# Collaborative arm with polishing tool

**Who it is for**
- Small metal shops that polish castings, moulds and panels by hand. We sell them a finished polishing cell from our catalogue.
- The product is a six-axis collaborative arm with a powered polishing tool that keeps a set contact force.

**What it must do**
- Carry 10 kg at the tool flange, polishing tool included.
- Bring the flange at least 1,200 mm from the shoulder, all round the foot.
- Move the pad at 1 m/s between cuts at full reach.
- Press with 15 to 50 N in any direction, overhead too, on surfaces that stray by ±15 mm.
- Tilt the tool at least 60° either way from straight.
- Return to a point within ±0.1 mm.

**People beside it**
- Notice a 50 N push at 1,200 mm from a joint, on two independent channels (ISO 10218-1).
- Be led by hand, with points stored from the tool end.
- Hold its pose when power fails.
- One person removes the polishing tool with hand keys, and it goes back in the same place.

**What it fits**
- Steel bench: four M12 threads on a 186 mm square; two 8 mm dowels in line with the arm's upright axis, 135 mm behind it and 116 mm in front.
- Tool flange ISO 9409-1-50-4-M6.
- 170 mm pads with M14 thread.
- Cell supply: 1 kW for 200 V motors, whose amplifiers stand in our cabinet (bus up to 390 V while braking, 9 A peak a phase); air at 6 bar.
- Eight spare 24 V wires to the tool end.

**Conditions and limits**
- Wet metal dust: arm to IP67, tool closed against dust.
- Arm and tool together at most 75 kg.

**Business**
- 100 a year.
- Parts and assembly at most 25,000 dollars.

**Design reasoning**

## What full stretch asks of each joint

Two cases set the drives. In the first, the arm holds 10 kg, centred about 0.11 m beyond the flange. In the second, an 8 kg head presses upward with 50 N. I estimate 31 kg of links and drives beyond the shoulder, centred 0.65 m out.

- Shoulder: the links ask 31 × 9.81 × 0.65 = 198 N·m. The payload makes that 343 N·m, and overhead polishing about 390 N·m.
- Elbow: about 140 and 170 N·m.
- Wrist: about 29 and 41 N·m.

## Two equal links and a wrist in one point

Both links are 600 mm long, and the flange stands 170 mm from the wrist centre. The flange reaches 1,370 mm straight out, and 1,212 mm when it is turned square to the forearm, as polishing often needs. Links of 700 and 500 mm would reach as far, but the elbow would swing 100 mm further out among the people beside it.

Axes 4, 5 and 6 meet in one point. A wrist set 160 mm aside would fold more freely, but 10 kg on that lever would load the forearm's roll axis with 16 N·m of its 46 even with the wrist straight.

## Who holds the contact force

The arm could press through its own joints. But 2 N at 1.5 m is only 3 N·m at a shoulder that must bear hundreds, too little to regulate by. So the arm sets path and angle, and a short slide in the head holds the force.

A 100 W servo turns a 12 mm ball screw of 10 mm lead. It gives 180 N, against 50 N of contact and some 40 N of moving weight. The stroke is 40 mm between urethane buffers. A 1 kN load cell carries the screw's thrust bearing. Two 12 mm rails with four blocks take the moment of the pad, which stands 81 mm in front of the screw, 50 N × 0.081 m = 4 N·m, so the cell feels only force along the screw. The air hose bends between the box and the slide, so its small pull shows in the reading and must be calibrated out.

An electric sander would take 400 W of the 1 kW supply, so the sander runs on air. At 1,400 rpm, 400 W is 2.7 N·m. A 170 mm pad under 50 N asks 0.5 × 50 × 0.057 = 1.4 N·m. Air pushes on the 62 mm motor cartridge with 0.6 MPa × 3,020 mm² = 1.8 kN, so a 4 mm steel cradle closes the housing from below.

## One joint pattern, four gear sizes

A planetary gear with one arc minute of play would let the flange wander 0.4 mm. I use strain wave gears with hollow shafts and frameless motors.

| Axes | Gear | Motor | Rated / peak at the joint |
|---|---|---|---|
| 1, 2 | size 40, 161:1 | 750 W | 438 / 800 N·m |
| 3 | size 32, 161:1 | 400 W | 219 / 460 N·m |
| 4 | size 25, 121:1 | 150 W | 46 / 110 N·m |
| 5, 6 | size 20, 121:1 | 150 W | 46 / 110 N·m |

Rated torque is motor torque × ratio × 0.8. Axis 4 would turn with size 20, but its bearing carries the forearm's tilt, about 120 N·m at rest; the size 25 bearing is rated for 258 N·m.

The spring-applied brakes hold 5 × 161 = 805 N·m on axes 1 to 3 and 0.8 × 121 = 97 N·m at the wrist. With two motor diameters for six axes, brakes, encoders, boards and rear caps come in two sizes only, which helps the cost.

## Feeling a hand

Motor current hides a light push behind gear friction. So each gear drives its link through a steel torque ring with twelve slim spokes. On size 40 they strain by about 580 µε at 438 N·m, so 50 N at 1.2 m, or 60 N·m, gives about 80 µε. Two separate gauge bridges feed two channels. A cable tube brings the gear's output back to a second encoder disc, so angle is checked twice too.

## Cast links, turned drives

Milling the lower arm from solid would start from a block of about 772 × 188 × 152 mm, or 60 kg of aluminium. Die-casting tools do not pay at 100 a year. Base, links and domed covers are therefore sand cast in A356, each link round one core, with walls of 5 to 8 mm and milling mainly at joints and openings. Iron would break the mass limit.

Motor housings, caps and output flanges are turned from 6061, so that their seats run true; shafts and torque rings are 42CrMo4. The head's frame and carriage are milled, and its covers are laser-cut, bent 5052. The small cable holders are printed in PA12, which needs no tools.

## Keeping wet dust out

Each joint gap has a lip seal, each drive seat an O-ring, each cover a gasket. Sealant round the drive screws closes the paths through their holes. The base's thin floor plate has 18 screws, 36 mm apart, to press its gasket all round. In the head, a steel shield slides on felt behind the slot, and foam closes the box's edges.

## A head that comes off

A pin in the head's frame enters an adapter on the flange, and a dowel sets the angle. Two cone screws draw the faces together. A plain bolt circle would lie behind the closed box. One cable clip, two plugs and the air hose also come off.

## Wires inside, hose outside

Three harnesses pass through the hollow joints and plug together in the lower arm and forearm. They are tied on both sides of each joint at mid-range. The shortest free length is 185 mm, so 180° of twist is 973° a metre; the screened pairs bear 1,060. The air hose and the head's two cables are too thick for the wrist's 16 mm bore and run in an outside conduit.

The power socket has 26 contacts for 18 phases and 7 earths, rated 700 V DC and 13 A.

## Building and opening it

Each drive is built and tried on the bench, lowered into its link and bolted. The next link goes over it and is screwed on from inside, through its cover opening. In the forearm, a driver reaches two screws through plugged holes. Harnesses go in before the covers close. The head is also built on the bench and goes on the adapter as one; the sander is hung on it afterwards.

## Check against the brief

- **Payload 10 kg:** met at rest; 343 of 438 N·m at the shoulder, on estimated link masses.
- **Reach 1,200 mm all round:** met; 1,370 mm straight, 1,212 mm with the flange square, and axis 1 turns ±180°.
- **1 m/s:** met; the pad, 1.55 m out, asks 37°/s of the 130 allowed.
- **15 to 50 N over ±15 mm:** travel met with ±20 mm. Overhead force met with 90 of 180 N at the slide, 390 of 438 N·m at the shoulder and 41 of 46 at the wrist, on masses still to be weighed; force control to be tested.
- **Tilt 60°:** to be tested; I expect head or conduit to meet the forearm at about 80°.
- **±0.1 mm, 50 N push, IP67, dust closure:** to be tested.
- **Hand teaching:** three buttons behind the flange; leading by hand to be tested.
- **Holding without power:** met by the brakes; 805 N·m against 390 at the shoulder, 97 against 41 at the wrist.
- **Tool removal:** met, with hand keys on two cone screws, for about 8 kg; return to place to be tested.
- **Bench:** bolts met, on a 186 mm square; the front dowel, at 116 mm, touches its slot's end, so the slot must run further in.
- **Flange, pads, air, spare wires:** met; 50-4-M6, M14, 6 bar and eight wires.
- **390 V, 9 A:** voltage met by the socket (700 V) and the wires (600 V), but not shown for the smaller plugs inside the arm. The socket bears the 9 A; those plugs, good for about 5 A continuously, already carry 4.9 A on axes 1 and 2. Their voltage rating and their heating at the peaks must be worked out, and larger ones fitted if either falls short.
- **1 kW:** to be tested; lifting at 37°/s takes about 343 × 0.65 / 0.8 = 280 W.
- **75 kg:** met, at about 66 kg.
- **Cost:** not costed; quotes and assembly hours must be summed against the 25,000 dollars before release. Sand castings, shared drive parts and laser-cut covers serve it.

Weak spots that stay open:
- The arm's axes have no hard stops. The controller must limit them, also where the lower arm would meet the base. Someone could be crushed there, so the cabinet must watch these limits on both angle channels, and either one alone must trip the stop circuit, which cuts the motors' power and closes every brake. The limits aren't in the model yet, which lets axis 2 turn ±180°; they must come early enough to leave room for a hand or arm. How far the arm runs on after the cut is to be tested before release, and the limits are moved in by as much.
- The twist margin in the last joint is 8%, and the pairs behind its tie bend tighter than is usual. The cable's maker must confirm both. If the twist is too much, the joint's range must shrink; if the bend is too tight, the pairs need a wider loop.
- No arm motor gives full torque at its axis's top speed: the 750 W ones do so to about 2,100 rpm, while 130°/s asks 3,490. The controller must slow them under full load; 1 m/s asks only about 990.

design.py (build123d, millimetres) builds the pieces and their assembly, and ends with product, the parts list, where each made piece names the folder of its shop programs. Its other words: bodies: what moves as one, the first standing still; joins: how the copies of a body hold; joints: a tree, each at 0 in the pose drawn; flexible: thin and springy; stops: copies that meet at the end of a range; couples: gears, screws, belts and cables; order: each copy with the way it comes from, and how far; show: about six seconds of the product at work; stands: false if it is held, hung or bolted down; mounted: what a wall, door or bench holds; hosted: borne by the machine named in part_of; part_of: the larger machine; yearly: how many are made in a year; spec: the ratings, loads, sizes and flows of such a product; drives: what moves each axis; tools: tool points with their payload; unit: two parts of one bought reducer or screw; harnesses: wires and cables with their ends, holds and runs, cut to length. Part 1 of 5:

FILE: design.py
"""Six-axis collaborative arm with a servo-pressure polishing head."""

import math
from functools import cache

from build123d import *


class Sizes:
    """A named set of sizes. Round things are given by their radius."""

    def __init__(self, **sizes):
        self.__dict__.update(sizes)


# ---------------------------------------------------------------- axes

SHOULDER_HEIGHT, LOWER_ARM, FOREARM, FLANGE = 275, 600, 600, 170
BENCH = 15.5  # the foot bolts go so far into the cell's steel bench
POSE = Sizes(S=7, L=-1, U=7, R=4, B=-42, T=15)
ZERO_MARKS = Sizes(S=0, L=315, U=90, R=45, B=195, T=135)  # where the ticks of each joint meet at its zero
TICK = Sizes(width=1.5, depth=4, ring_depth=2)
STROKE = 40

# ---------------------------------------------------------------- drives

LARGE = Sizes(stator=50, magnet=31, shaft=22.5, bore=18.5, bearing=29, bearing_name="6809", housing=58, screws=54, screw=3, shaft_seal=(21.5, 26.5), cam=20.5, grease_seal=(20, 25),
              brake=47, brake_length=15, disc=28, reader=24.3, tube=(15.5, 17.5), cable_height=26, bundle=6, shrink=0.045, press=0.03, waves=5, wave_sheet=0.5)
SMALL = Sizes(stator=30, magnet=18.5, shaft=12.5, bore=10, bearing=18.5, bearing_name="6805", housing=36, screws=33, screw=2.5, shaft_seal=(12, 16), cam=11.5, grease_seal=(11, 14),
              brake=27.5, brake_length=10, disc=17.25, reader=13.5, tube=(8, 9.3), cable_height=17, bundle=4, shrink=0.035, press=0.018, waves=4, wave_sheet=0.4)
BEARING_WIDTH, CAP, SPACER, BOARD, BRIDGE_FOOT, SEAL = 7, 8, 4, 1.6, 5, 4
SPIGOT, EAR, STUD, EARTH_POST = 1.5, 3, 6, 20  # the brake's spigot and ears, a post's stud, and how far the earth post stands past the brake
WAVE_ROOM, WAVE_FREE, HUB_PILOT, HEAD_ROOM = 2, 2.6, 3, 1.5  # the wave washer's fitted and free height; how deep a hub sits in its link, and the gap over its spokes
ENCODER = Sizes(gap=1.3, plate=2, hub=4.5, screw=4.3, tail=8)  # a disc's face stands so far off the board, 0.4 over its chip; tail is the cable tube's end behind the board
TUBE_SEAT = Sizes(wall=3, height=8, press=0.035)  # the output flange's hub, which holds the cable tube true
TOWER = Sizes(height=44, ring=9, bar=4, tongue=16, bundle=3.2, legs=(45, 225, 315))
RELIEF = 1.5  # hub and spokes of a torque ring stand so far back from its rim's face
TIGHT = 0.006  # rotor seats k5, on the radius
SLIP = 0.008  # bearing bores H6, and the pilots that centre a rotor in its gear, on the radius
PILOT = 0.05  # what any other turned spigot is smaller than its bore, on the radius
GRINDING = 0.1  # stock on the seats of shafts
SOCKET_WIDTH, SOCKET_DEPTH = 9, 7.5  # the motor's socket
CORNERS, BRAKE_SCREWS, BRAKE_LEAD, EARTH_ANGLE = (45, 135, 225, 315), (30, 150, 270), 203, 157  # the last two are seen from behind
DOWELS = (0, 90, 270)  # they stand unevenly, so that a link fits one way only
BUS = ["+24V", "GND", "BRAKE24", "VBAT", "A", "B", "SCREEN"]
GAUGE = ["+3V3A", "TORQUE1", "GND", "+5VB", "TORQUE2", "GND"]
USER = [f"USER{k + 1}" for k in range(8)]
BUTTON_BOARD_PLUGS = {"J1": (0, 15, 0), "J4": (-15, 3, 90), "J5": (14, 12.5, 0), "J6": (-9, -15, 0), "J7": (0, -17, 0), "J8": (9, -15, 0),
                      "J9": (15, 0, 90), "J10": (23, -2, 90)}  # place and heading


def joint_board_plugs(m):
    """Place and heading of the sockets: bus in and out, brake, torque gauges, the axis's own line, back-up cell."""
    rim, side = m.screws - 2, m.screws - 11
    across, up = round(0.6 * side), round(0.76 * m.screws)
    return {"J1": (0, rim, 0), "J2": (0, -rim, 0), "J3": (-side - 1, -round(0.5 * side), 90), "J4": (-round(0.9 * side), round(0.55 * side), 90), "J5": (across, up, 0),
            "J6": (across, -up, 0)}


def drive(dowels=DOWELS, **sizes):
    """Heights along a drive's axis, from the face that it stands on toward the link that it turns."""
    j = Sizes(dowels=dowels, **sizes)
    j.outer_top = j.flange + j.hat + j.ring
    j.spline_base = j.outer_top + 1
    j.spline_top = j.spline_base + j.spline
    j.torque_base = j.spline_top + j.plate
    j.hub_height = j.rim + HEAD_ROOM + HUB_PILOT
    j.hub_top = j.torque_base + j.hub_height
    j.web_top = j.hub_top + j.web
    j.brake_back = -j.length - CAP - j.motor.brake_length
    j.board_top = j.brake_back - SPACER - BOARD
    j.lead, j.lead_hole = j.hub + 5, j.hub + 6
    j.sunk = j.gear_screws[2] + 0.5
    j.rated = round(j.torque * j.ratio * EFFICIENCY)
    j.spot_face = j.hub_screws[1] + WASHERS[j.hub_screws[2]][0] / 2 + 0.3
    return j


PITCH = {2.5: 0.45, 3: 0.5, 4: 0.7, 5: 0.8, 6: 1, 8: 1.25, 12: 1.75}
CLEAR = {2.5: 2.9, 3: 3.4, 4: 4.5, 5: 5.5, 6: 6.6, 8: 9, 12: 13.5}
HEADS = {2.5: 4.5, 3: 5.5, 4: 7, 5: 8.5, 6: 10, 8: 13, 12: 18}
KEYS = {2.5: 2, 3: 2.5, 4: 3, 5: 4, 6: 5, 8: 6, 12: 10}
WASHERS = {4: (9, 0.8), 5: (10, 1), 6: (12, 1.6), 8: (16, 1.6), 12: (24, 2.5)}  # ISO 7089
G_EIGHTH, G_PITCH = 9.73, 0.907  # ISO 228 G1/8
G_QUARTER = (13.16, 1.337)  # ISO 228 G1/4
EFFICIENCY = 0.8

# Screw circles: count, radius, thread, length. Torque is the motor's own, peak what the amplifier is held to.
# R has size 25 for the forearm's tilting moment, 120 Nm at rest: its bearing is rated for 258 Nm, and bears 1,100 Nm standing.
SIZE40 = drive(name="40", motor=LARGE, length=38, outer=85, flange=8, hat=4, ring=22, split=71, teeth=51, circular=69, spline=15, plate=4, rim=12.5, rim_inner=55,
               spoke=4.5, spoke_end=61, root=2.7, foil=2, hub=42, web=11, web_hole=24, sink=25, land=18, dowel=5, ratio=161, watts=750, torque=3.4, peak=800,
               fix_screws=(12, 79, 6, 45), gear_screws=(12, 61, 6, 40), hub_screws=(8, 33, 8, 25))
SIZE32 = drive(name="32", motor=LARGE, length=26, outer=69, flange=7, hat=3, ring=19, split=58, teeth=41, circular=57, spline=12, plate=4, rim=10.5, rim_inner=45.5,
               spoke=3.2, spoke_end=52, root=2.7, foil=2, hub=36, web=9, web_hole=22, sink=21, land=18, dowel=4, ratio=161, watts=400, torque=1.7, peak=460,
               fix_screws=(12, 64, 5, 40), gear_screws=(12, 51, 5, 35), hub_screws=(8, 29, 6, 20))
SIZE25 = drive(name="25", motor=SMALL, length=21, outer=53.5, flange=6, hat=3, ring=16, split=44.5, teeth=32, circular=43.5, spline=10, plate=4, rim=12.5, rim_inner=34,
               spoke=1.5, spoke_end=40, root=1.7, foil=1.5, hub=27, web=9, web_hole=16, sink=16, land=15, dowel=4, ratio=121, watts=150, torque=0.48, peak=110,
               fix_screws=(12, 49, 4, 35), gear_screws=(12, 38.5, 4, 35), hub_screws=(6, 22, 5, 20), dowels=(0, 120, 300))
SIZE20 = drive(name="20", motor=SMALL, length=21, outer=45, flange=5, hat=3, ring=13, split=37.5, teeth=25.5, circular=36, spline=8, plate=3, rim=7.5, rim_inner=28.5,
               spoke=2, spoke_end=32.5, root=1.4, foil=1.5, hub=21.5, web=6, web_hole=13, sink=14, land=14, dowel=3, ratio=121, watts=150, torque=0.48, peak=110,
               fix_screws=(8, 42, 3, 30), gear_screws=(12, 32, 3, 25), hub_screws=(8, 17.5, 4, 16))

# ---------------------------------------------------------------- links

RING_WALL, GAP, GASKET, STOCK, PRINT = 2, 1, 1, 2, 25
RUBBER = 1.2  # a gasket as cut; its screws squeeze it to the gap
COVER_FLANGE, BAND = 6, 6
BOSS_DEPTH = 13  # of the bosses for the blind screws of a domed cover or cap
LEDGE_CORNER = 5.3  # in the recesses for a cover's screws
# Ball housings: the inlet looks along +z, the outlet along +x. Rows fan round the inner corner: angle, inner, outer, half width, widest at.
SHOULDER = Sizes(inlet=SIZE40, outlet=SIZE40, mark=ZERO_MARKS.L, neck=109, band=15, radius=94, face=112, outlet_radius=94, wall=6, cover=32, screws=90, shift=14, groove=6, ledge=9, rows=[
    (0, 18, 206, 94, 112), (15, 16, 229, 97, 133), (30, 15, 252, 102, 156), (45, 15, 261, 105, 164), (60, 15, 250, 102, 154), (75, 15, 226, 97, 130), (90, 15, 203, 94, 109)])
ELBOW = Sizes(inlet=SIZE32, outlet=SIZE25, mark=ZERO_MARKS.R, neck=94, band=11, radius=78, face=83, outlet_radius=62, wall=5, cover=28, screws=64, shift=0, groove=7, ledge=9, rows=[
    (0, 5, 161, 78, 83), (15, 6, 174, 76, 96), (30, 8, 196, 77, 120), (45, 11, 207, 78, 131), (60, 15, 202, 76, 127), (75, 22, 181, 68, 108), (90, 32, 156, 62, 94)])
WRIST = Sizes(inlet=SIZE20, outlet=SIZE20, mark=ZERO_MARKS.T, neck=58, band=14, radius=57, face=65, outlet_radius=53, wall=5, cover=37, screws=61, shift=0, groove=10, ledge=13, rows=[
    (0, 8, 122, 57, 65), (15, 7, 151, 63, 92), (30, 6, 171, 71, 114), (45, 6, 175, 74, 120), (60, 5, 165, 70, 110), (75, 5, 141, 60, 86), (90, 5, 111, 53, 58)])
GROOVE_SCREWS, LONE_SCREW = (32, 55, 78), 130  # degrees from the inlet end of a cover, on both sides
ELBOW_PAD = Sizes(x=-10, y=-12, top=82, length=50, width=24, pitch=24)

BASE = Sizes(foot=120, corner=45, foot_height=14, bottom=119, top=116.5, height=150, bolts=93, wall=8, floor=110, floor_depth=6, opening=97, floor_screws=103.5, floor_pitch=20,
             box=152, box_half=62, box_height=96, window=(92, 54), window_height=52, plate=(120, 80), plug_height=92, plug_angle=232,
             collar=106, step=2, spot_face=25, bolt_seat=12, pin=8, pin_slot=-116, pin_hole=135, cell_height=50, cell_angle=90)
# The power socket and its holes in the plate follow MIL-DTL-5015, shell 28; its plug screws onto the front, on 1 3/4-18 UNS.
POWER_SOCKET = Sizes(across=-19, flange=50.8, flange_height=3.2, corner=5, pitch=39.7, front=22.2, mouth=19.7, length=22.2, barrel=20.6, back=17, hole=41.6)
SIGNAL_SOCKET = Sizes(across=26, thread=25, front=14, length=22, back=16)
EARTH_STUD = (40, -21)

# Lower arm, in its own frame. Rows: height, far side, near side, half width.
ARM_ROWS = [(40, -244, -134, 80), (90, -249, -131, 72), (140, -245, -130, 61), (210, -235, -127, 54), (300, -224, -122, 50), (390, -216, -117, 49),
            (470, -211, -114, 49), (530, -208, -113, 53), (575, -206, -113, 58)]
ARM = Sizes(wall=6, low_end=262, low_waist=86, low_round=34, top_end=222, top_waist=68, top_round=19, blend=36,
            cap_faces=(258, 214), cap=69, cap_flange=4, cap_height=9, cap_opening=59, cap_screws=64, cap_land=11, cap_boss=6)
TIE = Sizes(bar=3.5, tongue=3, length=20, knob=4, bundle=7.5)  # cast bars with a tongue that the harness is tied to
ARM_PAD = Sizes(x=-76, y=-186, heights=(105, 160), radius=10)

# Forearm, in its own frame. Tube rows: place along it, bottom, top, half width. Head rows: height, back, front, half width.
FORE_ROWS = [(89, -62, 62, 62), (145, -61, 61, 61), (200, -57, 59, 58), (250, -46, 60, 54), (300, -22, 70, 48), (350, 10, 88, 42), (400, 40, 107, 38),
             (450, 62, 124, 37), (500, 77, 134, 37), (545, 84, 137, 38), (590, 88, 137, 38)]
HEAD_ROWS = [(73, 543, 657, 57), (88, 539, 659, 59), (102, 531, 660, 60), (116, 517, 659, 59), (130, 500, 658, 58), (143, 486, 656, 56), (148, 481, 655, 55)]
TOP_ROWS = [(140, 483, 658, 58), (148, 490, 654, 54), (155, 500, 649, 49), (161, 518, 640, 41), (166, 552, 620, 24)]
FORE = Sizes(wall=5, blend=15, band=5, top=143, ledge=148, rim=12, rim_depth=11, screw_angles=(25, 75, 112, 148))
NECK_THREADS = [Pos(438, 0, 118.5), Pos(460, 0, 125)]  # for the user's clips, on the crest of the neck; screws close them
BELLY = Sizes(blend=6, x=295, z=-21.5, slope=29, length=70, half=46, corner=28, rim=12, cover=7, chamfer=1)
ACCESS = Sizes(face=352, thread=12, pitch=1.5, depth=13, boss=10.5, mouth=21)  # two plugged holes beyond the belly cover, in line with the upper screws of the R hub

# Teach ring and tool flange, measured from the flange face. ISO 9409-1-50-4-M6.
TEACH = Sizes(waist=-74, waist_radius=44, end=-26, end_radius=43, bore=31, step=-45, board=-42, board_hole=10, neck_bore=24, buttons=-56, button_angles=(-40, 0, 40), seat=41.5,
              screws=36.5, board_screws=27.5, board_angles=(20, 200))
TIE_RING = Sizes(arm=7, post=2, bundle=2.8, top=-31, tie=-37)
TOOL_FLANGE = Sizes(radius=42, rim=31.5, recess=15.75, recess_depth=6, screws=25, disc=8)

# ---------------------------------------------------------------- head: x out from the flange face, z along the slide

ADAPTER = Sizes(radius=36, length=33, bore=10, socket=15, floor=10, dowel=25.5, lock=22, lock_angles=(90, 180), tip=12.9)
HEAD_PIN = Sizes(end=12, seat=49, head=18, head_height=5, bore=9)
COLLAR = Sizes(radius=36.5, low=-17, high=-1, lug=21, gap=1.5, screws=35.5, screw_height=-6, sunk=8)
BOX = Sizes(front=150, half=40, end=153, slant=105, slant_angle=22.5, edge=61, notch=115, wall_top=72, back=5, step=38, sheet=1.5, chamfer=128, flap=33, top_plate=4)
FOAM = Sizes(sheet=3, gap=2, width=8, rim=3.6, rim_gap=2.8, lap=2)  # the box's dust seals, squeezed by a quarter to a third, and how far the frame laps behind the covers' seam
END_PLATES = Sizes(top=(32, 126.6), bottom=(47, 133))  # from their back to their front edge
COVER_SCREWS, REAR_SCREWS, COVER_SCREW_X, REAR_SCREW_X = (109, -20, -145), (141, 122), 66, 55
LID = Sizes(top=-44, bottom=-149, screws=[(y, z) for y in (-31, 31) for z in (-52, -132)])
RAIL = Sizes(y=17, start=-138, length=120, holes=(10, 35, 60, 85, 110), sunk=4.5, blocks=(-96, -60))  # MGN12
BLOCK_HOLES = [(y, z) for y in (-10, 10) for z in (-7.5, 7.5)]  # MGN12C
SCREW_X, BUFFER_PLACE, SENSOR_PLACE, SENSOR_TIP, SERVO_SOCKETS = 101, (84, 25), (118, -24), -7, (28, 62)
BUFFERS = {"Upper buffer": 25, "Lower buffer": 14}
HEAD_SOCKET, PLUG_BEND, PLUG_ANGLE = (16, 0), 22, 10
SENSOR_SOCKET = (28, 88)  # on the far side
MOUNT = Sizes(foot=-11, bottom=12, wall=6, top=40, motor_wall=6, half=30, front=126, coupling=17, screws=[(y, z) for y in (-24, 24) for z in (-6, 26)])
CELL = Sizes(radius=23.5, bore=14.05, height=12, spigot=16, screws=19.5, sunk=7)
SUPPORT = Sizes(top=-141, height=11, half=22, front=117, screws=16, buffer=80, bore=22.02, lead_in=0.5)
CARRIAGE = Sizes(foot=74, plate=81, bottom=-107, wall=(-49, -33), half=31, riser=127, shoulder=144.7, shoulder_half=19, neck=153.5, neck_half=12, neck_ends=(-38, -13), screws=(-32, -19))
WIPER = Sizes(felt=3, half=18.5, width=5)
TOOL_X, TOOL_TURN = 182, 28
TOOL_PLATE = Sizes(back=151.5, front=158, half=34.5, top=22, screws=[(y, z) for y in (-29, 29) for z in (16, -12, -40)], dowels=[(y, -22) for y in (-29, 29)])
TOOL = Sizes(flange=162, pocket=(164, 200), shelf=-57, floor=-50, block_top=-5, front=221, block_front=218, half=27, block_half=24, corner=8.5, port=30.5, screws=16.5, pilot=12)
COUPLING = Sizes(ring=22, radius=23, neck=20.5, top=-73, shoulder=-82, split=-95, spigot=12, spigot_end=-118, bottom=-135, screws=17.5, lock=-108)
SANDER = Sizes(top=-135, top_radius=33, radius=40, waist=-165, bottom=-230, bore=31, plenum=-150, seat=-160, stub=72, side=46, side_boss=18,
               screws=(-184, -198), exhaust=-197, exhaust_boss=14, cradle=4, play=0.2, lead_in=1)
AIR_MOTOR = Sizes(seals=(-220, -170), inlet=18, screws=24, spindle=10, depth=30)
COUPLING_SCREWS = [(6.8, z) for z in (4.5, 13.5)]
PAD = Sizes(radius=85, top=-244, hub=20, hub_height=21, face=-284)

CONDUIT, CONDUIT_BORE, CLAMP_HEIGHT, CLAMP_PITCH, CLAMP_WIDTH, BRACKET = 18.75, 28, 37, 24, 22, 4
HEAD_BRACKET = Sizes(sheet=5, half=19, foot=44, screws=(-13, 9), knee=126, slant=33.5, clamp=34, aside=14, turn=35)
ELBOW_BRACKET = Sizes(back=-47, top=119, clamp=36, turn=78)
CAP_BRACKET = Sizes(screws=(30, 90, 150), clamp=(-4, 38), clip=(-70, 72), clip_turn=105, spacer=15)
ARM_CLAMP = (-226, 132)
CLIP, BUNDLE_CLIP = Sizes(bore=5, reach=15, half=6, sheet=1, turn=30), Sizes(bore=9, reach=19, half=6, sheet=1)
ELBOW_STEM, ELBOW_OUTLET, FITTING = 24, 22, 15

# ---------------------------------------------------------------- frames


def at(origin, z=(0, 0, 1), x=None):
    """A frame at origin with the given z and x axes."""
    return Location(Plane(origin, x or ((0, 1, 0) if abs(z[0]) > 0.9 else (1, 0, 0)), z))


FLIP = Rot(180, 0, 0)
FRAME0 = Pos(0, 0, BENCH)
FRAME1 = FRAME0 * Pos(0, 0, SHOULDER_HEIGHT) * Rot(0, 0, 180 + POSE.S)
FRAME2 = FRAME1 * Rot(0, POSE.L, 0)
FRAME3 = FRAME2 * Pos(0, 0, LOWER_ARM) * Rot(0, POSE.U, 0)
FRAME4 = FRAME3 * Rot(POSE.R, 0, 0)
FRAME5 = FRAME4 * Pos(FOREARM, 0, 0) * Rot(0, 0, POSE.B)
FRAME6 = FRAME5 * Pos(FLANGE, 0, 0) * Rot(POSE.T, 0, 0)
SHOULDER_AT = FRAME1 * at((0, 0, 0), (0, 0, -1), (0, -1, 0))
ELBOW_AT = FRAME3 * at((0, 0, 0), (0, -1, 0))
ALONG_X = at((0, 0, 0), (1, 0, 0), (0, 0, 1))


def inlet_at(b):
    return at((0, 0, b.neck + b.band + GAP + b.inlet.sink), (0, 0, -1))


def outlet_at(b):
    return Pos(b.face - b.outlet.sink, 0, 0) * ALONG_X


def cover_at(b):
    return Rot(0, 225, 0) * Pos(0, 0, b.cover)


BASE_SEAT = Pos(0, 0, BASE.height - SIZE40.sink)
ARM_INLET = at((0, -outlet_at(SHOULDER).position.X, 0), (0, -1, 0), (0, 0, -1))
ARM_SEAT = at((0, -inlet_at(ELBOW).position.Z, LOWER_ARM), (0, 1, 0), (0, 0, -1))
ARM_CAPS = [at((0, -y, z), (0, -1, 0)) for y, z in zip(ARM.cap_faces, (0, LOWER_ARM))]
FORE_INLET = at((outlet_at(ELBOW).position.X, 0, 0), (1, 0, 0), (0, 0, -1))
FORE_SEAT = at((FOREARM, 0, inlet_at(WRIST).position.Z), (0, 0, -1), (-1, 0, 0))
ARM_TIES = {"arm foot": Pos(0, -228, 48), "arm top": Pos(0, -188, 503)}  # within a hand's reach of the caps
FORE_TIES = {"forearm": at((232, 0, 42), (1, 0, 0), (0, -1, 0)), "neck": at((503, 0, 113), (3, 0, 1), (0, -1, 0))}
BELLY_AT = Pos(BELLY.x, 0, BELLY.z) * Rot(0, 180 - BELLY.slope, 0)
TEACH_INLET = Pos(0, 0, outlet_at(WRIST).position.X - FLANGE)
PLATE_AT = at((BASE.box, 0, BASE.window_height), (1, 0, 0))
PLUG_AT = Rot(0, 0, BASE.plug_angle) * at((BASE.top - 1, 0, BASE.plug_height), (1, 0, 0))
CELL_AT = Rot(0, 0, BASE.cell_angle) * at((BASE.top, 0, BASE.cell_height), (1, 0, 0))
TOOL_AT = Pos(TOOL_X, 0, 0) * Rot(0, 0, TOOL_TURN)

# ---------------------------------------------------------------- features


def polar(radius, angles, z=0):
    return [Rot(0, 0, a) * Pos(radius, 0, z) for a in angles]


def circle_of(screws, z=0):
    count, radius = screws[:2]
    return polar(radius, [(k + 0.5) * 360 / count for k in range(count)], z)


def gear_circle(j, z=0):
    """The gear's screws stand between the spokes of the torque ring."""
    count, radius = j.gear_screws[:2]
    return polar(radius, range(0, 360, 360 // count), z)


def broken(points, edge=0.4):
    """A half section (radius, height) with its square outside corners chamfered; a third number is that corner's own chamfer."""
    area = sum(a[0] * b[1] - b[0] * a[1] for a, b in zip(points, points[1:] + points[:1]))
    out = []
    for before, here, after in zip(points[-1:] + points[:-1], points, points[1:] + points[:1]):
        p = Vector(here[:2])
        u, v = Vector(before[:2]) - p, Vector(after[:2]) - p
        size = here[2] if len(here) > 2 else min(edge, round(0.35 * min(u.length, v.length), 1))
        if size and p.X > 0 and abs(u.normalized().dot(v.normalized())) < 0.3 and v.cross(u).Z * area > 0:
            out += [tuple(p + w.normalized() * size)[:2] for w in (u, v)]
        else:
            out.append(here[:2])
    return out


def section(points, edge=0.4):
    """The sketch that a turned piece is revolved from."""
    return Face(Wire.make_polygon([(r, 0, z) for r, z in broken(points, edge)]))


def spun(points, place=Location(), edge=0):
    return Solid.revolve(section(points, edge), 360, Axis.Z).moved(place)


def band(inner, outer, low, high):
    return [(inner, low), (outer, low), (outer, high), (inner, high)]


def rod(radius, low, high, place=Location()):
    return Solid.make_cylinder(radius, high - low).moved(place * Pos(0, 0, low))


def block(xs, ys, zs):
    return Solid.make_box(xs[1] - xs[0], ys[1] - ys[0], zs[1] - zs[0]).moved(Pos(xs[0], ys[0], zs[0]))


def hexagon(flats, low, high):
    corners = [Vector(flats / math.sqrt(3), 0, low).rotate(Axis.Z, 60 * k) for k in range(6)]
    return Solid.extrude(Face(Wire.make_polygon(corners)), (0, 0, high - low))


def drilled(d, depth):
    """A blind hole from z = 0 down, with the point of a 140 degree drill."""
    return spun([(0, 0), (d / 2, 0), (d / 2, -depth), (0, -depth - 0.182 * d)])


def through(d, depth):
    return rod(d / 2, -depth, 0)


def tapped(d, engaged, pitch=None):
    """A blind thread for a screw that goes in so far."""
    pitch = pitch or PITCH[d]
    thread, core = round(engaged + 1.5 * pitch + 0.3, 1), round((d - pitch) * 10 + 0.01) / 10
    depth = round(thread + 2 * pitch, 1)
    return spun([(0, 0), (d / 2, 0), (d / 2, -thread), (core / 2, -thread), (core / 2, -depth), (0, -depth - 0.182 * core)])


def counterbored(d, sunk, depth):
    head = math.ceil(HEADS[d] + 0.5) / 2
    return spun([(0, 0), (head, 0), (head, -sunk), (CLEAR[d] / 2, -sunk), (CLEAR[d] / 2, -depth), (0, -depth)])


def cut(tool, places=(Location(),), frame=Location()):
    add([tool.moved(frame * p) for p in places], mode=Mode.SUBTRACT)


def rounded_plate(length, width, corner, z=0):
    face = Face.make_rect(length, width)
    return face.fillet_2d(corner, face.vertices()).moved(Pos(0, 0, z))


def tick(radius, z, depth):
    """A zero mark, engraved in a face and out over its edge."""
    slot = rounded_plate(5 + TICK.width, TICK.width, TICK.width / 2 - 0.01, z).moved(Pos(radius + 1.5, 0))
    return Solid.extrude(slot, (0, 0, -depth))


def outline(points, corner=0):
    face = Face(Wire.make_polygon(points))
    return face.fillet_2d(corner, face.vertices()) if corner else face


def oval_point(low, high, half, widest, angle):
    c, s = math.cos(math.radians(angle)), math.sin(math.radians(angle))
    return Vector(widest + c * (high - widest if c > 0 else widest - low), half * s, 0)


def oval(place, low, high, half, widest=None):
    """A section from low to high along x, widest at that place."""
    points = [oval_point(low, high, half, (low + high) / 2 if widest is None else widest, 18 * k) for k in range(20)]
    return Wire([Edge.make_spline(points, periodic=True, parameters=list(range(21)))]).moved(place)


def blended(body, other, radius):
    """Two solids as one, with a fillet where they meet."""
    both = body + other
    meeting = [e for e in both.edges() if all(s.shell().distance_to(e @ 0.5) < 0.01 for s in (body, other))]
    return both.fillet(radius, meeting)


def folded(panel, thickness, place=Location()):
    """The solids of a bent sheet. A panel is its face and its bends: place and heading of the bend line, width, angle, next panel."""
    face, bends = panel
    solids = [Solid.extrude(face, (0, 0, thickness)).moved(place)]
    for x, y, heading, width, angle, after in bends:
        line = place * Pos(x, y) * Rot(0, 0, heading)
        strip = Face(Wire.make_polygon([(0, -width / 2, 0), (0, width / 2, 0), (0, width / 2, thickness), (0, -width / 2, thickness)]))
        solids += [Solid.revolve(strip, angle, Axis((0, 0, 2 * thickness), (0, -1, 0))).moved(line), *folded(after, thickness, line * past_bend(angle, thickness))]
    return solids


def past_bend(angle, thickness):
    """The frame after a bend with an inside radius of one thickness."""
    return Pos(0, 0, 2 * thickness) * Rot(0, -angle, 0) * Pos(0, 0, -2 * thickness)


def pierced(face, d, points):
    return Face(face.outer_wire(), [*face.inner_wires(), *(Wire.make_circle(d / 2).moved(Pos(*p)) for p in points)])


def flap(length, half, corner=0):
    face = Face(Wire.make_polygon([(0, -half), (length, -half), (length, half), (0, half)]))
    return face.fillet_2d(corner, face.vertices().group_by(Axis.X)[-1]) if corner else face


# ---------------------------------------------------------------- drives: made pieces


def motor_housing_section(j):
    """A spigot centres the gear. The front bearing floats in its bore, against a wave washer."""
    m, back, spigot, shoulder = j.motor, -j.length, j.split + 1 - SLIP, BEARING_WIDTH + WAVE_ROOM
    seal, step = shoulder + SEAL + 0.5, j.flange + j.hat - 1.5
    return [(m.stator - m.shrink, back), (m.housing, back), (m.housing, -3.5, 0), (m.housing - 1.1, -3.5), (m.housing - 1.1, -1.5), (m.housing, -1.5, 0), (m.housing, 0),
            (j.outer - 0.02, 0), (j.outer - 0.02, j.flange), (spigot, j.flange), (spigot, step), (m.bearing + 3.5, step), (m.bearing + 3.5, seal + 1.5), (m.shaft + 1.5, seal + 1.5),
            (m.shaft + 1.5, seal), (m.shaft_seal[1], seal), (m.shaft_seal[1], shoulder), (m.bearing + SLIP, shoulder), (m.bearing + SLIP, 0), (m.stator - 2, 0), (m.stator - 2, -2),
            (m.stator - m.shrink, -2)]


def socket_notch(m, low, high):
    """The way for the motor's socket, open to the outside."""
    notch = rounded_plate(2 * SOCKET_DEPTH + 2, SOCKET_WIDTH + 2, 1.7, low).moved(Pos(-m.housing, 0))
    return Solid.extrude(notch, (0, 0, high - low))


def make_motor_housing(j):
    m = j.motor
    with BuildPart() as part:
        revolve(section(motor_housing_section(j)), Axis.Z)
        cut(through(CLEAR[j.fix_screws[2]], j.flange), circle_of(j.fix_screws, j.flange))
        cut(through(2.98, j.flange), polar(j.fix_screws[1], [0], j.flange))
        cut(tapped(m.screw, 5), [p * FLIP for p in polar(m.screws, BRAKE_SCREWS, -j.length)])
        cut(socket_notch(m, -j.length, -j.length + 8))
    return part.part


def rotor_seats(j):
    """Radius and ends of the ground seats: encoder disc, brake hub, rear bearing, front bearing, shaft seal, wave generator, inner grease seal.
    They step down toward both ends, so that nothing is pressed over a seal's track; the tracks are hardened."""
    m, s, rear = j.motor, j.motor.shaft, SPIGOT - CAP - j.length
    tail, track = j.brake_back - SPACER + ENCODER.gap + ENCODER.plate, BEARING_WIDTH + 1
    return [(s - 1.01, tail, tail + ENCODER.hub), (s - 0.5 + m.press, tail + ENCODER.hub, rear), (s + TIGHT, rear, rear + BEARING_WIDTH), (s + TIGHT, 0, track),
            (m.shaft_seal[0], track, j.spline_base), (m.cam + m.press, j.spline_base, j.spline_top - 2), (m.grease_seal[0] + 0.02, j.spline_top - 2, j.spline_top + 1.5)]


def rotor_shaft_section(j, stock=0):
    m, s = j.motor, j.motor.shaft
    seats = [(radius + stock, z) for radius, *ends in rotor_seats(j) for z in ends]
    return [(m.bore, seats[0][1]), *seats[:6], (s + 1.68, seats[5][1]), (s + 1.68, -3), (s + 3, -3), (s + 3, -1), (s + 1.68, -1), (s + 1.68, 0), *seats[6:], (m.bore, seats[-1][1])]


def make_rotor_shaft(j):
    with BuildPart() as part:
        revolve(section(rotor_shaft_section(j), 0.3), Axis.Z)
    return part.part


def rear_cap_section(m):
    """The rear bearing locates the rotor: its outer ring lies between this shoulder and the brake's spigot."""
    pilot, shoulder = m.stator - m.shrink - SLIP, SPIGOT - CAP + BEARING_WIDTH
    return [(m.bearing + SLIP, -CAP), (m.housing, -CAP), (m.housing, 0), (pilot, 0), (pilot, 2), (m.bearing - 2.5, 2), (m.bearing - 2.5, shoulder), (m.bearing + SLIP, shoulder)]


def earth_place(m, z=0):
    """Seen from behind."""
    return polar(m.screws - 1, [EARTH_ANGLE], z)[0]


def make_rear_cap(m):
    with BuildPart() as part:
        revolve(section(rear_cap_section(m), 0.3), Axis.Z)
        cut(through(CLEAR[m.screw], CAP), polar(m.screws, BRAKE_SCREWS))
        cut(through(m.screw, CAP), polar(m.screws, CORNERS))
        cut(through(3, CAP), [FLIP * earth_place(m, CAP)])
        cut(socket_notch(m, -CAP, 2))
    return part.part


def output_flange_section(j):
    """Its hub holds the cable tube; its bore takes the seal that keeps the gear's grease out of the hollow rotor."""
    tube, seal, in_spline, in_ring = j.motor.tube[1], j.motor.grease_seal[1], j.teeth + 0.1 - PILOT, j.rim_inner - PILOT
    hub, top = tube + TUBE_SEAT.wall, j.plate + TUBE_SEAT.height
    return [(seal, -1.5), (in_spline, -1.5), (in_spline, 0), (j.circular, 0), (j.circular, j.plate), (in_ring, j.plate), (in_ring, j.plate + 1), (hub, j.plate + 1), (hub, top), (tube, top),
            (tube, SEAL - 1.5), (seal, SEAL - 1.5)]


def make_output_flange(j):
    with BuildPart() as part:
        revolve(section(output_flange_section(j), 0.3), Axis.Z)
        cut(through(CLEAR[j.gear_screws[2]], j.plate), gear_circle(j, j.plate))
    return part.part


def cable_tube_section(j):
    """It shields the wires from the rotor, and brings the gear's output back to the board for the second encoder. It is pressed into the output flange up to its collar."""
    inner, outer = j.motor.tube
    collar, tail, tight = j.torque_base + TUBE_SEAT.height, j.board_top - ENCODER.tail, outer + TUBE_SEAT.press
    return [(inner, tail, 0.6), (outer - 0.1, tail, 0.3), (outer - 0.1, j.spline_top + 1.5), (tight, j.spline_top + 2), (tight, collar),
            (outer + 1.5, collar), (outer + 1.5, collar + 2), (outer, collar + 2), (outer, j.hub_top + 2.5), (inner, j.hub_top + 2.5, 0.6)]


def make_cable_tube(j):
    with BuildPart() as part:
        revolve(section(cable_tube_section(j), 0.3), Axis.Z)
    return part.part


def torque_ring_section(j):
    """Its hub touches nothing but its link, so that the spokes take all the torque."""
    bore = j.motor.tube[1] + TUBE_SEAT.wall + 0.5
    return [(bore, RELIEF), (j.rim_inner, RELIEF), (j.rim_inner, 0), (j.circular, 0), (j.circular, j.rim), (j.hub - 0.03, j.rim), (j.hub - 0.03, j.hub_height), (bore, j.hub_height)]


def window(j):
    """Inner and outer radius of the windows between the spokes."""
    return j.hub + 0.5, j.rim_inner - 0.5


def spoke_angles(j):
    count = j.gear_screws[0]
    return [(k + 0.5) * 360 / count for k in range(count)]


def make_torque_ring(j):
    """Twelve tall, slim spokes: stiff against the link's weight and tilt, and soft enough sideways to measure the torque. Each runs on into a bay between two of the rim's screws."""
    (inner, outer), bay = window(j), j.spoke + 4 * j.root + 0.8
    length, ends = j.spoke_end - inner, polar(j.spoke_end, spoke_angles(j))
    with BuildPart() as part:
        revolve(section(torque_ring_section(j)), Axis.Z)
        with BuildSketch():
            Circle(outer)
            with Locations(*ends):
                Rectangle(length, bay, align=(Align.MAX, Align.CENTER))
                Rectangle(length + 1, j.spoke, align=(Align.MAX, Align.CENTER), mode=Mode.SUBTRACT)
            Circle(inner, mode=Mode.SUBTRACT)
            fillet(vertices(), j.root)
        extrude(amount=j.rim, mode=Mode.SUBTRACT)
        with BuildSketch(), Locations(*ends):
            RectangleRounded(length, bay, j.root, align=(Align.MAX, Align.CENTER))
        extrude(amount=RELIEF, mode=Mode.SUBTRACT)
        cut(counterbored(j.gear_screws[2], j.sunk, j.rim), gear_circle(j, j.rim))
        cut(through(j.hub_screws[2], j.hub_height), circle_of(j.hub_screws, j.hub_height))
        cut(through(j.dowel - 0.02, j.hub_height), polar(j.hub_screws[1], j.dowels, j.hub_height))
    return part.part


def make_joint_board(m):
    """It lies between the two encoder discs, and is open on one side, so that it comes off the harness."""
    with BuildPart() as part:
        with BuildSketch():
            Circle(m.housing - 0.2)
            Circle(m.tube[1] + 0.7, mode=Mode.SUBTRACT)
            with Locations((-m.housing, 0)):
                Rectangle(2 * m.housing, SOCKET_WIDTH + 2, mode=Mode.SUBTRACT)
            with Locations(*polar(m.housing, [BRAKE_LEAD])):
                RectangleRounded(10, 4, 1.5, mode=Mode.SUBTRACT)
            with Locations(earth_place(m) * Pos(2, 0)):
                RectangleRounded(11, 7, 2, mode=Mode.SUBTRACT)
            with Locations((m.housing, 0)):
                Rectangle(13, 2 * m.housing, mode=Mode.SUBTRACT)
            with Locations(*polar(m.screws, CORNERS)):
                Circle(m.screw / 2 + 0.1, mode=Mode.SUBTRACT)
        extrude(amount=BOARD)
    return part.part


def make_cable_bridge(m):
    """An arch over the board, with a tongue that the harness is tied to."""
    reach, under = m.screws * math.sqrt(0.5), m.cable_height + m.bundle
    post = reach - 4
    with BuildPart() as part:
        with BuildSketch(Plane.YZ.offset(reach)):
            Polygon((-post, 2.5), (3.5 - post, 2.5), (3.5 - post, under - 3), (6.5 - post, under), (post - 6.5, under), (post - 3.5, under - 3), (post - 3.5, 2.5), (post, 2.5),
                    (post, under + 1), (post - 4, under + 5), (4 - post, under + 5), (-post, under + 1), align=None)
        extrude(amount=3.5, both=True)
        for side in (-1, 1):
            add(rod(m.screw + 0.3, 0, BRIDGE_FOOT, Pos(reach, side * reach)))
            add(block((reach - 2.5, reach + 2.5), sorted((side * (post - 1), side * reach)), (2.5, BRIDGE_FOOT)))
        add(block((reach - 10, reach), (-3.5, 3.5), (under, under + 5)))
        add(block((reach - 11, reach - 8.5), (-5.5, 5.5), (under, under + 5)))
        cut(through(CLEAR[m.screw], BRIDGE_FOOT), [Pos(reach, side * reach, BRIDGE_FOOT) for side in (-1, 1)])
    return part.part


def make_cable_tower(m):
    """Three legs carry a tongue far behind the last drive. The harness comes to it in a loop and leaves it along the axis, so that the twist of B and T has room."""
    t, top = TOWER, TOWER.height + TOWER.bar
    with BuildPart() as part:
        revolve(section(band(t.ring, t.ring + t.bar, t.height, top)), Axis.Z)
        for foot in polar(m.screws, t.legs):
            add(rod(m.screw + 0.3, 0, BRIDGE_FOOT, foot))
            add(block((-7.5, 0), (-2.2, 2.2), (2, BRIDGE_FOOT)).moved(foot))
            loft([Face.make_rect(t.bar - 0.5, t.bar).moved(foot * Pos(x, 0, z)) for x, z in ((-5.5, BRIDGE_FOOT), (t.ring + t.bar / 2 - m.screws, t.height + 1))])
        add(block((-t.ring - 2, -t.bundle), (-3, 3), (t.height + 0.5, top - 0.5)))
        add(block((-t.bundle - t.bar, -t.bundle), (-3, 3), (t.height + 0.5, t.height + t.tongue)))
        add(block((-t.bundle - t.bar - 1.5, -t.bundle), (-4.5, 4.5), (t.height + t.tongue - 2, t.height + t.tongue)))
        cut(through(CLEAR[m.screw], BRIDGE_FOOT), polar(m.screws, t.legs, BRIDGE_FOOT))
    return part.part


def joint_ring_section(name):
    radius, width = {"Large joint ring": (SHOULDER.radius, SHOULDER.band), "Elbow joint ring": (ELBOW.radius, ELBOW.band), "Forearm joint ring": (ELBOW.outlet_radius, FORE.band),
                     "Wrist joint ring": (WRIST.radius, WRIST.band - BAND), "Wrist band": (WRIST.radius, BAND)}[name]
    return band(radius - RING_WALL + 0.05, radius, 0, width)


def make_ring(points, edge=0.4):
    with BuildPart() as part:
        revolve(section(points, edge), Axis.Z)
    return part.part


def ring_tick_radius(name):
    return joint_ring_section(name)[0][0] - 1


def make_marked_ring(name):
    """The ring at a joint's gap carries the moving zero mark."""
    with BuildPart() as part:
        revolve(section(joint_ring_section(name)), Axis.Z)
        cut(tick(ring_tick_radius(name), 0, TICK.ring_depth), [FLIP])
    return part.part


# ---------------------------------------------------------------- drives: bought pieces


def make_stator(j):
    m = j.motor
    with BuildPart() as part:
        revolve(section(band(m.magnet + 0.5, m.stator, 2.5 - j.length, -2), 0.5), Axis.Z)
        xs, ys = (0.3 - m.housing, SOCKET_DEPTH - m.housing), (-SOCKET_WIDTH / 2, SOCKET_WIDTH / 2)
        add(block(xs, ys, (j.board_top - 1, 7 - j.length)))
        add(block((xs[0], 2 - m.stator), ys, (2.5 - j.length, 7 - j.length)))
    return part.part


def make_magnet_ring(j):
    return make_ring(band(j.motor.shaft + 1.7, j.motor.magnet, 3 - j.length, -3))


def make_brake(m):
    """A spigot centres it in the rear cap; three ears on its front plate take its own screws."""
    bore, back = m.shaft + 4.5, -m.brake_length
    with BuildPart() as part:
        revolve(section([(bore, back), (m.brake, back), (m.brake, 0), (m.bearing - 0.01, 0), (m.bearing - 0.01, SPIGOT), (bore, SPIGOT)], 0.3), Axis.Z)
        for ear in polar(m.screws, BRAKE_SCREWS):
            add(block((m.brake - m.screws - 2, m.housing - m.screws - 0.4), (-3.5, 3.5), (-EAR, 0)).moved(ear))
        cut(through(CLEAR[m.screw], EAR), polar(m.screws, BRAKE_SCREWS))
    return part.part


def make_brake_hub(m):
    """Its nose holds the rear bearing's inner ring against the rotor's shoulder."""
    bore, back = m.shaft - 0.5, ENCODER.hub - m.brake_length
    return make_ring([(bore, back), (m.shaft + 4, back), (m.shaft + 4, 0), (m.shaft + 1.7, 0), (m.shaft + 1.7, SPIGOT), (bore, SPIGOT)])


def make_bearing_ring(m, outer):
    play = 0.05 * outer
    land, low, high = m.shaft + 2 + play, 2 - play, BEARING_WIDTH - 2 + play
    back = m.bearing if outer else m.shaft
    return make_ring([(back, 0), (land, 0), (land, low, 0), (land + 2, low, 0), (land + 2, high, 0), (land, high, 0), (land, BEARING_WIDTH), (back, BEARING_WIDTH)], 0.3)


def make_wave_washer(m):
    """It preloads the rotor's bearings; its waves stand higher than their room at each side."""
    sheet, angles = m.wave_sheet, [45 * k / m.waves for k in range(8 * m.waves)]
    rise, middle = (WAVE_FREE - sheet) / 2, (WAVE_ROOM - sheet) / 2
    rims = [Edge.make_spline([p.position + (0, 0, rise * math.cos(math.radians(45 * k))) for k, p in enumerate(polar(radius, angles, middle))], periodic=True)
            for radius in (m.shaft_seal[1] + 0.3, m.bearing - 0.2)]
    with BuildPart() as part:
        add(Solid.extrude(Face.make_surface_from_curves(*rims), (0, 0, sheet)))
    return part.part


def make_post(d, length):
    """A hexagon post with a stud at its foot and a thread in its head."""
    with BuildPart() as part:
        add(hexagon(HEADS[d], 0, length))
        add(rod(d / 2, -STUD, 0))
        cut(through(d, STUD + 1), [Pos(0, 0, length)])
    return part.part


def make_rotor_disc(m):
    """Two magnetic tracks on a steel carrier, which caps the rotor's end and screens the chip from the brake; z = 0 is their face."""
    e, bore, top = ENCODER, m.shaft - 1, ENCODER.plate + ENCODER.hub - 0.5
    return make_ring([(m.bore, 0), (m.disc, 0), (m.disc, e.plate), (bore + 2, e.plate), (bore + 2, top), (bore, top), (bore, e.plate), (m.bore, e.plate)], 0.2)


def disc_screw(m, out=0):
    return at((-m.tube[1] - 4.4 - out, 0, ENCODER.screw), (-1, 0, 0))

def make_output_disc(m):
    """The same tracks on a hub for the cable tube. Its gap is set on a shim, and a set screw keeps it; z = 0 is their face."""
    e, bore, hub = ENCODER, m.tube[1] - 0.09, m.tube[1] + 4.4
    with BuildPart() as part:
        revolve(section([(bore, 0), (m.disc, 0), (m.disc, e.plate), (hub, e.plate), (hub, e.plate + e.hub), (bore, e.plate + e.hub)], 0.2), Axis.Z)
        cut(through(3, 5), [disc_screw(m)])
    return part.part


def make_flexspline(j):
    foot, wall = j.flange + j.hat, 0.5
    with BuildPart() as part:
        revolve(section([(j.split + 1, j.flange), (j.outer - 0.02, j.flange), (j.outer - 0.02, foot), (j.teeth, foot), (j.teeth, j.spline_top - 2), (j.teeth - wall, j.spline_top - 2),
                         (j.teeth - wall, foot - wall), (j.split + 1, foot - wall)], 0), Axis.Z)
        cut(through(CLEAR[j.fix_screws[2]], j.hat), circle_of(j.fix_screws, foot))
        cut(through(3.1, j.hat), polar(j.fix_screws[1], [0], foot))
    return part.part


def make_roller_outer(j):
    with BuildPart() as part:
        revolve(section(band(j.split + 0.2, j.outer - 0.02, j.flange + j.hat, j.outer_top)), Axis.Z)
        cut(through(CLEAR[j.fix_screws[2]], j.ring), circle_of(j.fix_screws, j.outer_top))
    return part.part


def make_roller_inner(j):
    with BuildPart() as part:
        revolve(section(band(j.teeth + 2, j.split + 0.15, j.spline_base - j.ring, j.spline_base)), Axis.Z)
        cut(through(j.gear_screws[2], j.ring - 1), gear_circle(j, j.spline_base))
    return part.part


def make_circular_spline(j):
    with BuildPart() as part:
        revolve(section(band(j.teeth + 0.1, j.circular, j.spline_base, j.spline_top)), Axis.Z)
        cut(through(CLEAR[j.gear_screws[2]], j.spline), gear_circle(j, j.spline_top))
    return part.part


def puller_holes(j):
    return polar((j.motor.shaft + j.teeth) // 2 - 1, (90, 270), j.spline_top - 2)


def make_wave_generator(j):
    with BuildPart() as part:
        revolve(section(band(j.motor.cam, j.teeth - 0.55, j.spline_base, j.spline_top - 2), 0.2), Axis.Z)
        cut(through(4, j.spline - 2), puller_holes(j))
    return part.part


def make_gauge(j):
    """A flexible ring with gauges on both flanks of four spokes, a quarter turn apart. They lie at half height, next to the fillet at the hub, where a spoke bends most:
    500 to 580 microstrain at the rated torque. Each of the two full bridges takes opposite spokes, so that tilt and side load cancel; their amplifiers hang in one window."""
    (inner, outer), film = window(j), 0.2
    start = inner + j.root - 0.1
    with BuildPart() as part:
        revolve(section(band(start, start + j.foil + 0.2, j.rim, j.rim + film), 0), Axis.Z)
        for angle in spoke_angles(j)[::3]:
            for side in (-1, 1):
                add(block((start, start + j.foil), sorted((side * j.spoke / 2, side * (j.spoke / 2 + film))), (j.rim / 3, j.rim + film)).moved(Rot(0, 0, angle)))
        add(block((0.7 - outer, -inner - 0.5), (-2.5, 2.5), (2, j.rim + film)))
    return part.part


def make_seal(inner, outer):
    return make_ring([(inner, 0), (inner + 0.8, 0), (inner + 1.4, SEAL - 1.2), (outer - 1.2, SEAL - 1.2), (outer - 1.2, 0), (outer, 0), (outer, SEAL), (inner + 0.8, SEAL)], 0)


def make_o_ring(bore, cord=1.5):
    with BuildPart() as part:
        Torus((bore + cord) / 2, cord / 2)
    return part.part


def make_cap_screw(d, length):
    with BuildPart() as part:
        revolve(section([(0, -length), (d / 2, -length, round(d / 10, 1)), (d / 2, 0), (HEADS[d] / 2, 0, 0), (HEADS[d] / 2, d, round(d / 10, 1)), (0, d)]), Axis.Z)
        cut(hexagon(KEYS[d], 0.45 * d, d))
    return part.part


def make_washer_screw(d, length):
    """A cap screw with a captive washer, which spreads its load on a casting; z = 0 is under the washer."""
    across, thick = WASHERS[d]
    with BuildPart() as part:
        add(make_cap_screw(d, length).moved(Pos(0, 0, thick)))
        revolve(section(band(0, across / 2, 0, thick), 0), Axis.Z)
    return part.part


def o_ring_groove(bore, z):
    """The corners of a groove in a spigot, from its lower side up, for a cord of 1.5."""
    return [(bore, z - 1, 0), (bore - 1.2, z - 1), (bore - 1.2, z + 1), (bore, z + 1, 0)]


def make_button_screw(d, length):
    with BuildPart() as part:
        revolve(section([(0, -length), (d / 2, -length), (d / 2, 0), (0.95 * d, 0), (0.95 * d, 0.08 * d), (0.8 * d, 0.3 * d), (0.4 * d, 0.55 * d), (0, 0.55 * d)], 0), Axis.Z)
        cut(hexagon(0.6 * d, 0.2 * d, d))
    return part.part


def make_screw_plug(d, length):
    """DIN 906."""
    with BuildPart() as part:
        revolve(section(band(0, d / 2, -length, 0), 0.9), Axis.Z)
        cut(hexagon(d / 2, -5, 0))
    return part.part


def make_dowel(d, length):
    return make_ring(band(0, d / 2, 0, length))


def make_nut(d, flats, height):
    with BuildPart() as part:
        add(hexagon(flats, 0, height))
        cut(rod(d / 2, 0, height))
    return part.part


# ---------------------------------------------------------------- castings: the two ends of a joint


def mouth_steps(j):
    """Radius and floor of the bores by which a link sits over the drive before it."""
    return [(j.outer + SEAL, j.outer_top - 1.5), (j.outer + 1, j.outer_top + j.fix_screws[2] + 1.5), (j.circular + 2.5, j.hub_top - HUB_PILOT), (j.hub + 0.01, j.hub_top),
            (j.web_hole, j.web_top + STOCK)]


def mouth_core(j):
    _, (clear, floor), (pocket, ceiling), _, _ = [(radius - STOCK, z - STOCK) for radius, z in mouth_steps(j)]
    return [(0, j.sink - PRINT), (clear, j.sink - PRINT), (clear, floor), (pocket, floor + 6), (pocket, ceiling), (j.web_hole - STOCK, ceiling),
            (j.web_hole - STOCK, j.web_top + 4), (0, j.web_top + 4)]


def seat_core(j):
    rim, back = j.motor.housing, -j.length - CAP - 2
    return [(0, j.sink + PRINT), (j.outer - STOCK, j.sink + PRINT), (j.outer - STOCK, STOCK), (rim - STOCK, STOCK), (rim - STOCK, -8), (rim + 1.5, -9), (rim + 1.5, back), (0, back)]


def add_mouth(j, place, radius=0, width=0):
    """The neck under the joint ring, the seal's bore, and the web that bolts to the torque ring."""
    face = j.sink + GAP
    if width:
        add(rod(radius - RING_WALL, face, face + width, place))
    for bore, floor in mouth_steps(j):
        cut(rod(bore, face - 1, floor, place))
    cut(spun([(0, face), (j.outer + SEAL + 0.5, face), (j.outer + SEAL, face + 0.5), (0, face + 0.5)], place))
    cut(rod(j.spot_face, j.web_top, j.web_top + STOCK + 1, place))
    cut(through(CLEAR[j.hub_screws[2]], j.web), circle_of(j.hub_screws, j.web_top), place)
    cut(through(j.dowel + 0.03, j.web), polar(j.hub_screws[1], j.dowels, j.web_top), place)
    cut(through(8, j.web + HUB_PILOT + STOCK + 1), polar(j.lead_hole, [180], j.web_top + STOCK + 1), place)


def add_seat(j, place, radius, mark):
    bore, opening = j.outer + 0.02, j.motor.housing + 0.1
    cut(spun([(0, j.sink), (bore + 0.5, j.sink), (bore, j.sink - 0.5), (bore, 0), (opening + 0.5, 0), (opening, -0.5), (opening, -10), (0, -10)], place))
    cut(tapped(j.fix_screws[2], j.fix_screws[3] - j.outer_top), circle_of(j.fix_screws), place)
    cut(tick(radius, j.sink, TICK.depth), [Rot(0, 0, mark)], place)


def tie_bar(place):
    return rod(TIE.bar, -70, 70, place * ALONG_X).fuse(rod(TIE.tongue, 0, TIE.length, place), rod(TIE.knob, TIE.length, TIE.length + 4, place))


def hollowed(room, inlet=None, seat=None):
    """A room with the solid ends of its joints taken out and their cores put in."""
    if inlet:
        j, place, reach = inlet
        room = room - rod(reach, -20, j.web_top + STOCK, place)
    if seat:
        j, place, reach = seat
        room = room - rod(reach, -j.land, j.sink + 20, place) + spun(seat_core(j), place)
    return room + spun(mouth_core(inlet[0]), inlet[1]) if inlet else room


# ---------------------------------------------------------------- shoulder, elbow and wrist


@cache
def ball(b, wall=0):
    """The skin of a ball housing with its cover, or the room inside it."""
    grid = [[((Pos(b.face, 0, b.neck) * Rot(0, 180 - angle, 0)) * Pos(oval_point(inner + wall, outer - wall, half - wall, widest, 3 * k))).position for k in range(61)]
            for angle, inner, outer, half, widest in b.rows]
    near = Face.make_surface_from_array_of_points(grid, tol=0.02, min_deg=3, max_deg=3)
    far = near.mirror(Plane.XZ)
    rims = [e for e in near.edges() + far.edges() if abs((e @ 0.5).Y) > 1]
    ends = [Face(Wire([e for e in rims if abs((e @ 0.5).Z - b.neck) < 0.01])), Face(Wire([e for e in rims if abs((e @ 0.5).X - b.face) < 0.01]))]
    return Solid(Shell([near, far, *ends]))


def toward_end(b, angle):
    """On an oval cover, the circle of the screws is shifted toward the nearer end."""
    return Pos(b.shift if abs(angle) < 90 else -b.shift, 0)


def cover_screws(b, z=0):
    return [toward_end(b, a) * place for a in (*GROOVE_SCREWS, LONE_SCREW) for place in polar(b.screws, (a, -a), z)]


def cover_ledges(b, z, grow=0):
    """Outlines of the recesses for the cover's screws, two long and two short; they have square ends, and are open to the outside."""
    inner, outer, half = b.screws - b.groove - grow, 2 * b.screws, b.ledge + grow
    spans, faces = [(GROOVE_SCREWS[0], GROOVE_SCREWS[-1]), (LONE_SCREW, LONE_SCREW)], []
    for start, end in spans + [(-end, -start) for start, end in spans]:
        (a, c), (d, e) = [[Vector(x, y, z).rotate(Axis.Z, angle) for x in (math.sqrt(inner**2 - half**2), outer)] for angle, y in ((start, -half), (end, half))]
        face = Face(Wire([Edge.make_three_point_arc(d, Vector(inner, 0, z).rotate(Axis.Z, (start + end) / 2), a), *Wire.make_polygon([a, c, e, d], False).edges()]))
        faces.append(face.fillet_2d(LEDGE_CORNER + grow, face.vertices().sort_by_distance((0, 0, z))[:2]).moved(toward_end(b, start)))
    return faces


@cache
def ball_room(b):
    boss = Solid.extrude(rounded_plate(34, 13, 6, -BOSS_DEPTH).moved(Pos(10.5, 0)), (0, 0, BOSS_DEPTH + 2 * STOCK))
    room = ball(b, b.wall).cut(*[boss.moved(cover_at(b) * p) for p in cover_screws(b)])
    return hollowed(room, (b.inlet, inlet_at(b), 150), (b.outlet, outlet_at(b), 150))


def elbow_pad(extra=0):
    p = ELBOW_PAD
    face = at((p.x, 0, -p.y), (0, 1, 0))
    return Solid.make_loft([rounded_plate(p.length + 2 * grow, p.width + 2 * grow, 8 + grow, z).moved(face).outer_wire() for z, grow in ((p.top - 15, 1.5), (p.top + extra, 0))])


def make_ball_housing(b):
    with BuildPart() as part:
        add(ball(b))
        cut(ball_room(b))
        split(bisect_by=Plane(cover_at(b)), keep=Keep.BOTTOM)
        if b is ELBOW:
            add(elbow_pad())
            cut(tapped(5, 6), [at((ELBOW_PAD.x + s * ELBOW_PAD.pitch / 2, ELBOW_PAD.top, -ELBOW_PAD.y), (0, 1, 0)) for s in (-1, 1)])
        add(rod(b.radius - RING_WALL, b.neck, b.neck + b.band))
        cut(spun(mouth_core(b.inlet), inlet_at(b)))
        add_mouth(b.inlet, inlet_at(b))
        add_seat(b.outlet, outlet_at(b), b.outlet_radius, b.mark)
        cut(tapped(4, 7), cover_screws(b), cover_at(b))
    return part.part


@cache
def cover_room(b):
    """The hollow of a dome, in the cover's frame; pads stand under its recesses."""
    pads = [Solid.make_loft([low.outer_wire(), high.outer_wire()]) for low, high in zip(cover_ledges(b, -10, 3.5), cover_ledges(b, 90, 7))]
    return ball(b, b.wall).moved(cover_at(b).inverse()).cut(*pads)


@cache
def make_ball_cover(b):
    floor = GASKET + COVER_FLANGE
    with BuildPart() as part:
        add(ball(b).moved(cover_at(b).inverse()))
        cut(cover_room(b))
        split(bisect_by=Plane.XY.offset(GASKET))
        extrude(cover_ledges(b, floor), 90, dir=(0, 0, 1), mode=Mode.SUBTRACT)
        cut(through(CLEAR[4], COVER_FLANGE), cover_screws(b, floor))
    return part.part


def make_gasket(face):
    with BuildPart() as part:
        extrude(face, RUBBER, dir=(0, 0, 1))
    return part.part


def ball_gasket_face(b):
    return make_ball_cover(b).faces().filter_by(Plane.XY).sort_by(Axis.Z)[0].moved(Pos(0, 0, -GASKET))


# ---------------------------------------------------------------- base


def floor_screws(z=0):
    """They stand close, so that the thin plate presses on its gasket all round."""
    return polar(BASE.floor_screws, range(10, 360, BASE.floor_pitch), z)


def foot_bolts():
    return [Pos(x * BASE.bolts, y * BASE.bolts, BASE.bolt_seat) for x in (-1, 1) for y in (-1, 1)]


def pin_slot():
    """A slot in the foot's edge and a reamed hole opposite it take the bench's two dowels."""
    return rounded_plate(3 * BASE.pin, BASE.pin + 0.02, BASE.pin / 2).moved(Pos(BASE.pin_slot - BASE.pin, 0))


def plate_screws(z=0):
    return [Pos(x * (BASE.plate[0] / 2 - 7), y * (BASE.plate[1] / 2 - 7), z) for x in (-1, 0, 1) for y in (-1, 1)]


@cache
def base_skin():
    b = BASE
    with BuildPart() as part:
        revolve(section([(0, 0), (b.bottom, 0), (b.top, b.height - 5), (b.top - 5, b.height), (0, b.height)], 0), Axis.Z)
        loft([rounded_plate(2 * b.foot, 2 * b.foot, b.corner), rounded_plate(2 * b.foot - 1, 2 * b.foot - 1, b.corner - 0.5, b.foot_height)])
        loft([outline([(0, -half, z), (b.box, -half, z), (b.box, half, z), (0, half, z)]) for z, half in ((0, b.box_half + 4), (b.box_height, b.box_half + 2))])
    return part.part
